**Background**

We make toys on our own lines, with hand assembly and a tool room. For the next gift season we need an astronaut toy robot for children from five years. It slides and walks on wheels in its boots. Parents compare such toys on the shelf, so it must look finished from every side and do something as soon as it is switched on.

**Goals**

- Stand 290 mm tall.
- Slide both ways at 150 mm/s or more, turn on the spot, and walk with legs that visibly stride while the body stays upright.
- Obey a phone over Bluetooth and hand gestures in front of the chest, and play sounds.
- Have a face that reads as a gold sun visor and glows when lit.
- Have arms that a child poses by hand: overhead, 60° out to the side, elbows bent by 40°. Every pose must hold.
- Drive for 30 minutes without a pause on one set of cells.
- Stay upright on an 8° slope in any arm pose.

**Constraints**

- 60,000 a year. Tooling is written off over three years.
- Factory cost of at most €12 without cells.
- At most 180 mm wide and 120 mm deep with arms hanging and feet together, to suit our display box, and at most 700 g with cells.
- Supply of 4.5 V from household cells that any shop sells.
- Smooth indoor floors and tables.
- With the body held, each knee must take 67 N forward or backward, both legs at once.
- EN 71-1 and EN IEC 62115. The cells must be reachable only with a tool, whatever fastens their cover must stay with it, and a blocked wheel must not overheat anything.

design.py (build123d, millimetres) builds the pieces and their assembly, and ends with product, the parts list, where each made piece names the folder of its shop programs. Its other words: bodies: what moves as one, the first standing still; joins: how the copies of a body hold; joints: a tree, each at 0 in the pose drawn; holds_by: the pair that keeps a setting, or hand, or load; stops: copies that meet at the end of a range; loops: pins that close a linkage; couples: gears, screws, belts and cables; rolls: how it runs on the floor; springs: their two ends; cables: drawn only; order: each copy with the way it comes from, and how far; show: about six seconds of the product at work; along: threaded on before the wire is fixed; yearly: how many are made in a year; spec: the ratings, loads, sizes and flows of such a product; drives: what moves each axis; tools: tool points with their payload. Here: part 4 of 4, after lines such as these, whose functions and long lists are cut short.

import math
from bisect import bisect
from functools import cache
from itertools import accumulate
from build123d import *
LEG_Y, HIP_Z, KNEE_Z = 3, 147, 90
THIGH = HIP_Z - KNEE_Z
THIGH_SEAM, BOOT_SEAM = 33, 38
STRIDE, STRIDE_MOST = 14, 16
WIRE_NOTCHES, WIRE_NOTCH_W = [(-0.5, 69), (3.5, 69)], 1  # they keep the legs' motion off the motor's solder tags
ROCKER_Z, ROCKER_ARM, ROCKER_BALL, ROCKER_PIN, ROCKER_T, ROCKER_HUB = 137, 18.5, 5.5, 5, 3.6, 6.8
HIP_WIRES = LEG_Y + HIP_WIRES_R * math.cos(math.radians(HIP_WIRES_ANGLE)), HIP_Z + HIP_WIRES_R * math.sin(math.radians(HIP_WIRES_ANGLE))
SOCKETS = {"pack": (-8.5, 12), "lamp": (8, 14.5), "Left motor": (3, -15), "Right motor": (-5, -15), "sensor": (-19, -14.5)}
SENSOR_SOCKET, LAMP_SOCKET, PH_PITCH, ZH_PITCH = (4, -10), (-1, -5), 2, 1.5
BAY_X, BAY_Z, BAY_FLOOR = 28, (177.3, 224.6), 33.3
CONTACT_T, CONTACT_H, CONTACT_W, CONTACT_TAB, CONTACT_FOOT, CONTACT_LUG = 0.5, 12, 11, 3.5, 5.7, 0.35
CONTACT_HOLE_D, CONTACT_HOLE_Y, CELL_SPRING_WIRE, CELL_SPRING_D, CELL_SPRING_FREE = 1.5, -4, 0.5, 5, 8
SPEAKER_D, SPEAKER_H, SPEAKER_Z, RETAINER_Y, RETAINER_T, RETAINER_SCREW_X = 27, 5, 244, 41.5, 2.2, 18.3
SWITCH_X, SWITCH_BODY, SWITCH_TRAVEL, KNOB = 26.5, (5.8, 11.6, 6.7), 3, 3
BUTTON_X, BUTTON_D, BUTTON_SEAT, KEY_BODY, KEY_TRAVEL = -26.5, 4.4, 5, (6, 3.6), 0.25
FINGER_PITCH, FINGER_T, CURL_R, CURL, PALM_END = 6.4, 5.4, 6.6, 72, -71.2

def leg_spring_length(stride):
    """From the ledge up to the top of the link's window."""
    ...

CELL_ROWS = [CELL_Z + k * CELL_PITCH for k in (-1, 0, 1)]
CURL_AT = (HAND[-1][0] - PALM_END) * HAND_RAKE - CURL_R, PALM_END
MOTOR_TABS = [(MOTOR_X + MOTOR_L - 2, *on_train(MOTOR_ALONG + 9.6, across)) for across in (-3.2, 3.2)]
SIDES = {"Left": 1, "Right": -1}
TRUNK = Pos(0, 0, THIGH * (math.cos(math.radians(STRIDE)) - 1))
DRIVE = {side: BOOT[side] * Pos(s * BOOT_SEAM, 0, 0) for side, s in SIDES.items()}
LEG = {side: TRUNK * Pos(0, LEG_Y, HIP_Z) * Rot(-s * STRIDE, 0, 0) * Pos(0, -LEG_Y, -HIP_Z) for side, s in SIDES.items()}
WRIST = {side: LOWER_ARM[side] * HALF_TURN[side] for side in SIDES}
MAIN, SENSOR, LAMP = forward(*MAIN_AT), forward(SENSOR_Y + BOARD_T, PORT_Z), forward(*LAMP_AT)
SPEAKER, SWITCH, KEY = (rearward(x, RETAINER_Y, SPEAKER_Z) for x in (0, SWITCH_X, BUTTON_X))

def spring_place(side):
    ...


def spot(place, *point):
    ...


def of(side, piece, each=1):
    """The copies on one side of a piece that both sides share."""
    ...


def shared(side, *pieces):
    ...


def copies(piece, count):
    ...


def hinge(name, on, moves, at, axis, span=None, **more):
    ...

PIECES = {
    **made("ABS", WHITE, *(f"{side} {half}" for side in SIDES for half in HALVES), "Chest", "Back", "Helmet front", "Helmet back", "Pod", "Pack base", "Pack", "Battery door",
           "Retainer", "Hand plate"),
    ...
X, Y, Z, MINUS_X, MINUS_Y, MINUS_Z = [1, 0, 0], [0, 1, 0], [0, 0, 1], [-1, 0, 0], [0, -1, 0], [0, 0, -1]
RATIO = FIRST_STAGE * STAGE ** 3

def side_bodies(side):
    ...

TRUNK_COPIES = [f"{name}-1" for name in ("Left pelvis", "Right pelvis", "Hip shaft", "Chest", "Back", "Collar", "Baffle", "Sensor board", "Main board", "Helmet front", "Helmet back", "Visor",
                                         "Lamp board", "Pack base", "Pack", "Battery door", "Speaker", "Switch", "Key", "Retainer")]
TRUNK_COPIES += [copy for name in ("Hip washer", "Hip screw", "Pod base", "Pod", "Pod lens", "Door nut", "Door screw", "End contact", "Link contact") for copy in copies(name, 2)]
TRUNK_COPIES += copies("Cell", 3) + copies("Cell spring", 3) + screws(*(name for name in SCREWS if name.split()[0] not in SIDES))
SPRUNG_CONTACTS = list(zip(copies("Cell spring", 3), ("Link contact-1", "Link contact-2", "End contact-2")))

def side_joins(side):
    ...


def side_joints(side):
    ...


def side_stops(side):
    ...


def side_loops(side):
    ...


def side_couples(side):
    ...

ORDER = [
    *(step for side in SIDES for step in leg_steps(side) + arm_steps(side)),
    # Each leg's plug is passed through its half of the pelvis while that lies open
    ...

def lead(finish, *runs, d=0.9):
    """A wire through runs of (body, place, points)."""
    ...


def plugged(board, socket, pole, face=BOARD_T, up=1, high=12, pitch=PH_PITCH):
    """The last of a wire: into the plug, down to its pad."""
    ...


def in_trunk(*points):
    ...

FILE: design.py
def motor_lead(side, pole):
    s, apart, (x, y, z) = SIDES[side], pole - 0.5, MOTOR_TABS[pole]
    notch_y, notch_z = WIRE_NOTCHES[pole]
    in_boot = [(x, y, z), (x - 1.5, y - 1.5, z + 5), (10, notch_y, notch_z - 0.5), *((u, notch_y, notch_z) for u in (3, 1, -1, -3)), (-7 - apart, notch_y - 1.5, notch_z + 4), (s * (1.2 * apart - 3) - 3, -2.3, 78)]
    in_thigh = [(THIGH_SEAM + 1.2 * apart, -2.6, 84), (THIGH_SEAM + 1.2 * apart, -3, 91), (THIGH_SEAM + 1.2 * apart, -2, 102), (29 + apart, 1.5 + apart, 112), (27, 6.5 + 1.2 * apart, 127)]
    in_pelvis = [*((u, HIP_WIRES[0] + 0.7 * apart, HIP_WIRES[1] - 0.85 * apart) for u in (21.5, 19, 12)), (6 + apart, 16.5 + apart, 140.5), (4.5 + 1.2 * apart, 18.3, 147), (4 + 1.2 * apart, 17, 156), (4 + 1.2 * apart, 11, 163.5), (4 + 1.2 * apart, 0, 161)]
    slack = [(4 + 1.2 * apart, -8, 165), *((u, v, w + apart) for u, v, w in ((5, -12, 177), (8, -16, 185), (17, -18, 186), (24, -14, 189), (18, -11, 192), (9, -10, 190)))]
    return lead(("red", "black")[pole], (f"{side} boot", DRIVE[side], in_boot), (f"{side} thigh", LEG[side], [(s * a, b, c) for a, b, c in in_thigh]),
                in_trunk(*((s * a, b, c) for a, b, c in in_pelvis + slack)), plugged(MAIN, SOCKETS[f"{side} motor"], pole, pitch=ZH_PITCH))


def from_pack(pole):
    """A loop behind the bay, by which the pack is held off while it is plugged, and through the window to the main board's rear face."""
    down, up, y, z = 4 + 1.4 * pole, SOCKETS["pack"][0] - pole * PH_PITCH, 28.5, 197
    return (in_trunk((down, y, 220), (down, y, z), ((down + up) / 2, y, z - (down - up) / 2), (up, y, z), (up, y, 207), (up, y - 2, 211.7)),
            plugged(MAIN, SOCKETS["pack"], pole, 0, -1, 14))


def lamp_lead(pole):
    x, apart = LAMP_SOCKET[0] + pole * PH_PITCH, 1.1 * pole
    slack = [(u, v - apart, w) for u, v, w in ((-10, -13, 218), (-20, -12, 217), (-22, -11, 211), (-13, -11, 210), (3, -11, 213))]
    return lead(("red", "black")[pole], ("trunk", LAMP, plugged(LAMP, LAMP_SOCKET, pole, high=10)[2][::-1]), in_trunk((x, -11, 252), (x, -6, 243), (x, -6, 231), (x - 1, -10, 223), *slack),
                plugged(MAIN, SOCKETS["lamp"], pole))


def sensor_lead(pole):
    slack = [(u, -4.5 - pole, w) for u, w in ((12, 206), (22, 206), (27, 201), (22, 196), (-6, 196))]
    return lead("white", ("trunk", SENSOR, plugged(SENSOR, SENSOR_SOCKET, pole, 0, -1, 9)[2][::-1]), in_trunk(*slack, (-10 - 2 * pole, -9.5, 191)), plugged(MAIN, SOCKETS["sensor"], 4 - pole))


TAG_Y = BAY_FLOOR + CONTACT_HOLE_Y
CABLES = [
    *(motor_lead(side, pole) for side in SIDES for pole in (0, 1)),
    lead("red", in_trunk((BAY_X - CONTACT_T, TAG_Y, CELL_ROWS[0]), (24, 28, 194), (25, 28, 222), (SWITCH_X, 30, 238), (SWITCH_X, 34, SPEAKER_Z), (SWITCH_X, RETAINER_Y - 3.4, SPEAKER_Z)), d=1.2),
    lead("red", in_trunk((SWITCH_X, RETAINER_Y - 3.4, SPEAKER_Z + 3), (25, 33, SPEAKER_Z + 2), (15, 26.5, 236), (5, 26.5, 227)), *from_pack(0), d=1.2),
    lead("black", in_trunk((CONTACT_T - BAY_X, TAG_Y, CELL_ROWS[2]), (-20, 29.5, 221), (-6, 30, 227), (3, 29.5, 225.5)), *from_pack(1), d=1.2),
    *(lead("blue", ("trunk", KEY, [(0, y, -3.4), (-1, y - 1, -8)]), in_trunk((-16, 30, 234 + 2 * pole), (4 + pole, 29, 227 + 2 * pole)), *from_pack(2 + pole)) for pole, y in enumerate((-2.2, 2.2))),
    *(lead("yellow", ("trunk", SPEAKER, [(x, -10, 1.8), (x - 1, -10.5, -5)]), in_trunk((8 + 1.4 * pole, 30.5, 229 + pole)), *from_pack(4 + pole)) for pole, x in enumerate((2, -2))),
    *(lamp_lead(pole) for pole in (0, 1)),
    *(sensor_lead(pole) for pole in range(5)),
]
STEP = 2 * THIGH * math.sin(math.radians(STRIDE))

product = {
    "name": "Toy robot",
    "yearly": 60000,
    "pieces": PIECES,
    "bodies": {**side_bodies("Left"), "trunk": TRUNK_COPIES, "rocker": ["Rocker-1"], **side_bodies("Right"), "switch knob": ["Switch knob-1"], "button": ["Key plunger-1", "Button-1"]},
    "joins": [*side_joins("Left"), *side_joins("Right"), ["Hip shaft-1", "Left pelvis-1", "press"], ["Collar-1", "Chest-1", "glue"], ["Visor-1", "Helmet front-1", "glue"],
              *([copy, "Pack-1", "stake"] for piece in ("End contact", "Link contact") for copy in copies(piece, 2)),
              *([spring, plate, "solder"] for spring, plate in SPRUNG_CONTACTS)],
    "joints": [*side_joints("Left"), hinge("rocker", "trunk", "rocker", spot(TRUNK, 0, LEG_Y, ROCKER_Z), Z), *side_joints("Right"),
               {"name": "power switch", "type": "slide", "on": "trunk", "moves": "switch knob", "at": spot(SWITCH, 0, 0, SWITCH_BODY[2]), "axis": Z, "range": [-SWITCH_TRAVEL, 0],
                "holds_by": ["Switch knob-1", "Switch-1"]},
               {"name": "mode button", "type": "slide", "on": "trunk", "moves": "button", "at": spot(KEY, 0, 0, KEY_BODY[1]), "axis": MINUS_Y, "range": [0, KEY_TRAVEL]}],
    "stops": [*side_stops("Left"), *side_stops("Right")],
    "loops": [*side_loops("Left"), *side_loops("Right")],
    "couples": [*side_couples("Left"), *side_couples("Right")],
    "rolls": {"along": MINUS_Y, "wheels": [[f"{side} {joint}", of(side, piece, 2)[0]] for side in SIDES for joint, piece in (("wheels", "Tyre"), ("idlers", "Idler"))]},
    "springs": [{"copy": f"{side} leg spring-1", "from": [f"{side} thigh", spot(spring_place(side), 0, 0, 0)], "to": [f"{side} link", spot(spring_place(side), 0, 0, leg_spring_length(s * STRIDE))]}
                for side, s in SIDES.items()],
    # Each boot: 142 rpm and 186 mm/s, 2.3 N at the tyres. The controller ramps starts and stops over 0.25 s (0.08 g), under the 0.12 g at which the robot rocks onto its heels.
    # The springs carry the trunk's weight and draw each boot toward the middle with 0.13 N; the friction of its gears and motor, 1.4 N, holds a stride.
    # 6300 rpm and 1.1 mN m on the loaded cells, 1.85 mN m at the bridge's current limit, through 44 : 1 at 60 %
    "drives": [{"joint": f"{side} wheels", "by": shared(side, "Motor", "Motor rotor"), "rated": round(0.0011 * RATIO * 0.6, 3), "peak": round(0.00185 * RATIO * 0.6, 3),
                "speed": round(6300 * 6 / RATIO)} for side in SIDES],
    # The hands are posed and carry no rated load.
    "tools": [{"on": of(side, "Palm")[0], "at": spot(WRIST[side], 0, 0, CURL_AT[1] - CURL_R), "payload_kg": 0} for side in SIDES],
    # Battery rail: three AA cells, 4.5 V, 0.9 A in use and 1.3 A with both bridges at their limit, through the slide switch, which stops everything, a MOSFET against reversed cells and a resettable fuse.
    # It feeds the PAM8302 amplifier (speaker leads) and the DRV8833 (from 2.7 V; a bridge of 1.5 A for each motor, two leads down each leg).
    # The bridges sleep until the controller wakes them, and limit each motor to 0.51 A; the controller reads their shunts, and stops a motor that stays at the limit for 0.5 s.
    # Stepped-up rail: 4.2 V, 0.4 A from an MT3608, which holds it while the battery rail sags to 2 V, for the helmet lamp (two leads, switched by a transistor) and the regulator.
    # Logic rail: 3.3 V, 0.35 A from an AP2112K, for the Bluetooth controller, the mode key (two leads) and the gesture sensor (five leads; two emitters and a 38 kHz receiver).
    # The controller is bought programmed. The plugs' housings (JST PH, and ZH for the motors) are not drawn
    "cables": CABLES,
    "order": ORDER,
    "show": [
        {"light": True, "seconds": 0.4},
        {"move": {"Left knee": -2 * STRIDE, "roll": 10}, "seconds": 0.8},
        {"move": {"Left knee": 0, "roll": round(10 + 2 * STEP)}, "seconds": 0.8},
        {"move": {"Left knee": -STRIDE, "roll": 160, "Left shoulder swing": -30, "Left shoulder lift": 15, "Right shoulder swing": 35}, "seconds": 1.2},
        {"move": {"Right shoulder swing": 115, "Right shoulder lift": 40, "Right elbow": 14, "Right wrist": 80, "Left shoulder lift": 45, "Left elbow": -22, "Left wrist": -80,
                  "Left thumb": 40, "Right thumb": 40}, "seconds": 1.4},
        {"move": {"Left knee": 0, "roll": 0, **{f"{side} {joint}": 0 for side in SIDES for joint in ("shoulder swing", "shoulder lift", "elbow", "wrist", "thumb")}}, "seconds": 1.6},
    ],
    "spec": {"grams": 685, "size": [None, None, 290], "volts": 4.5},
}
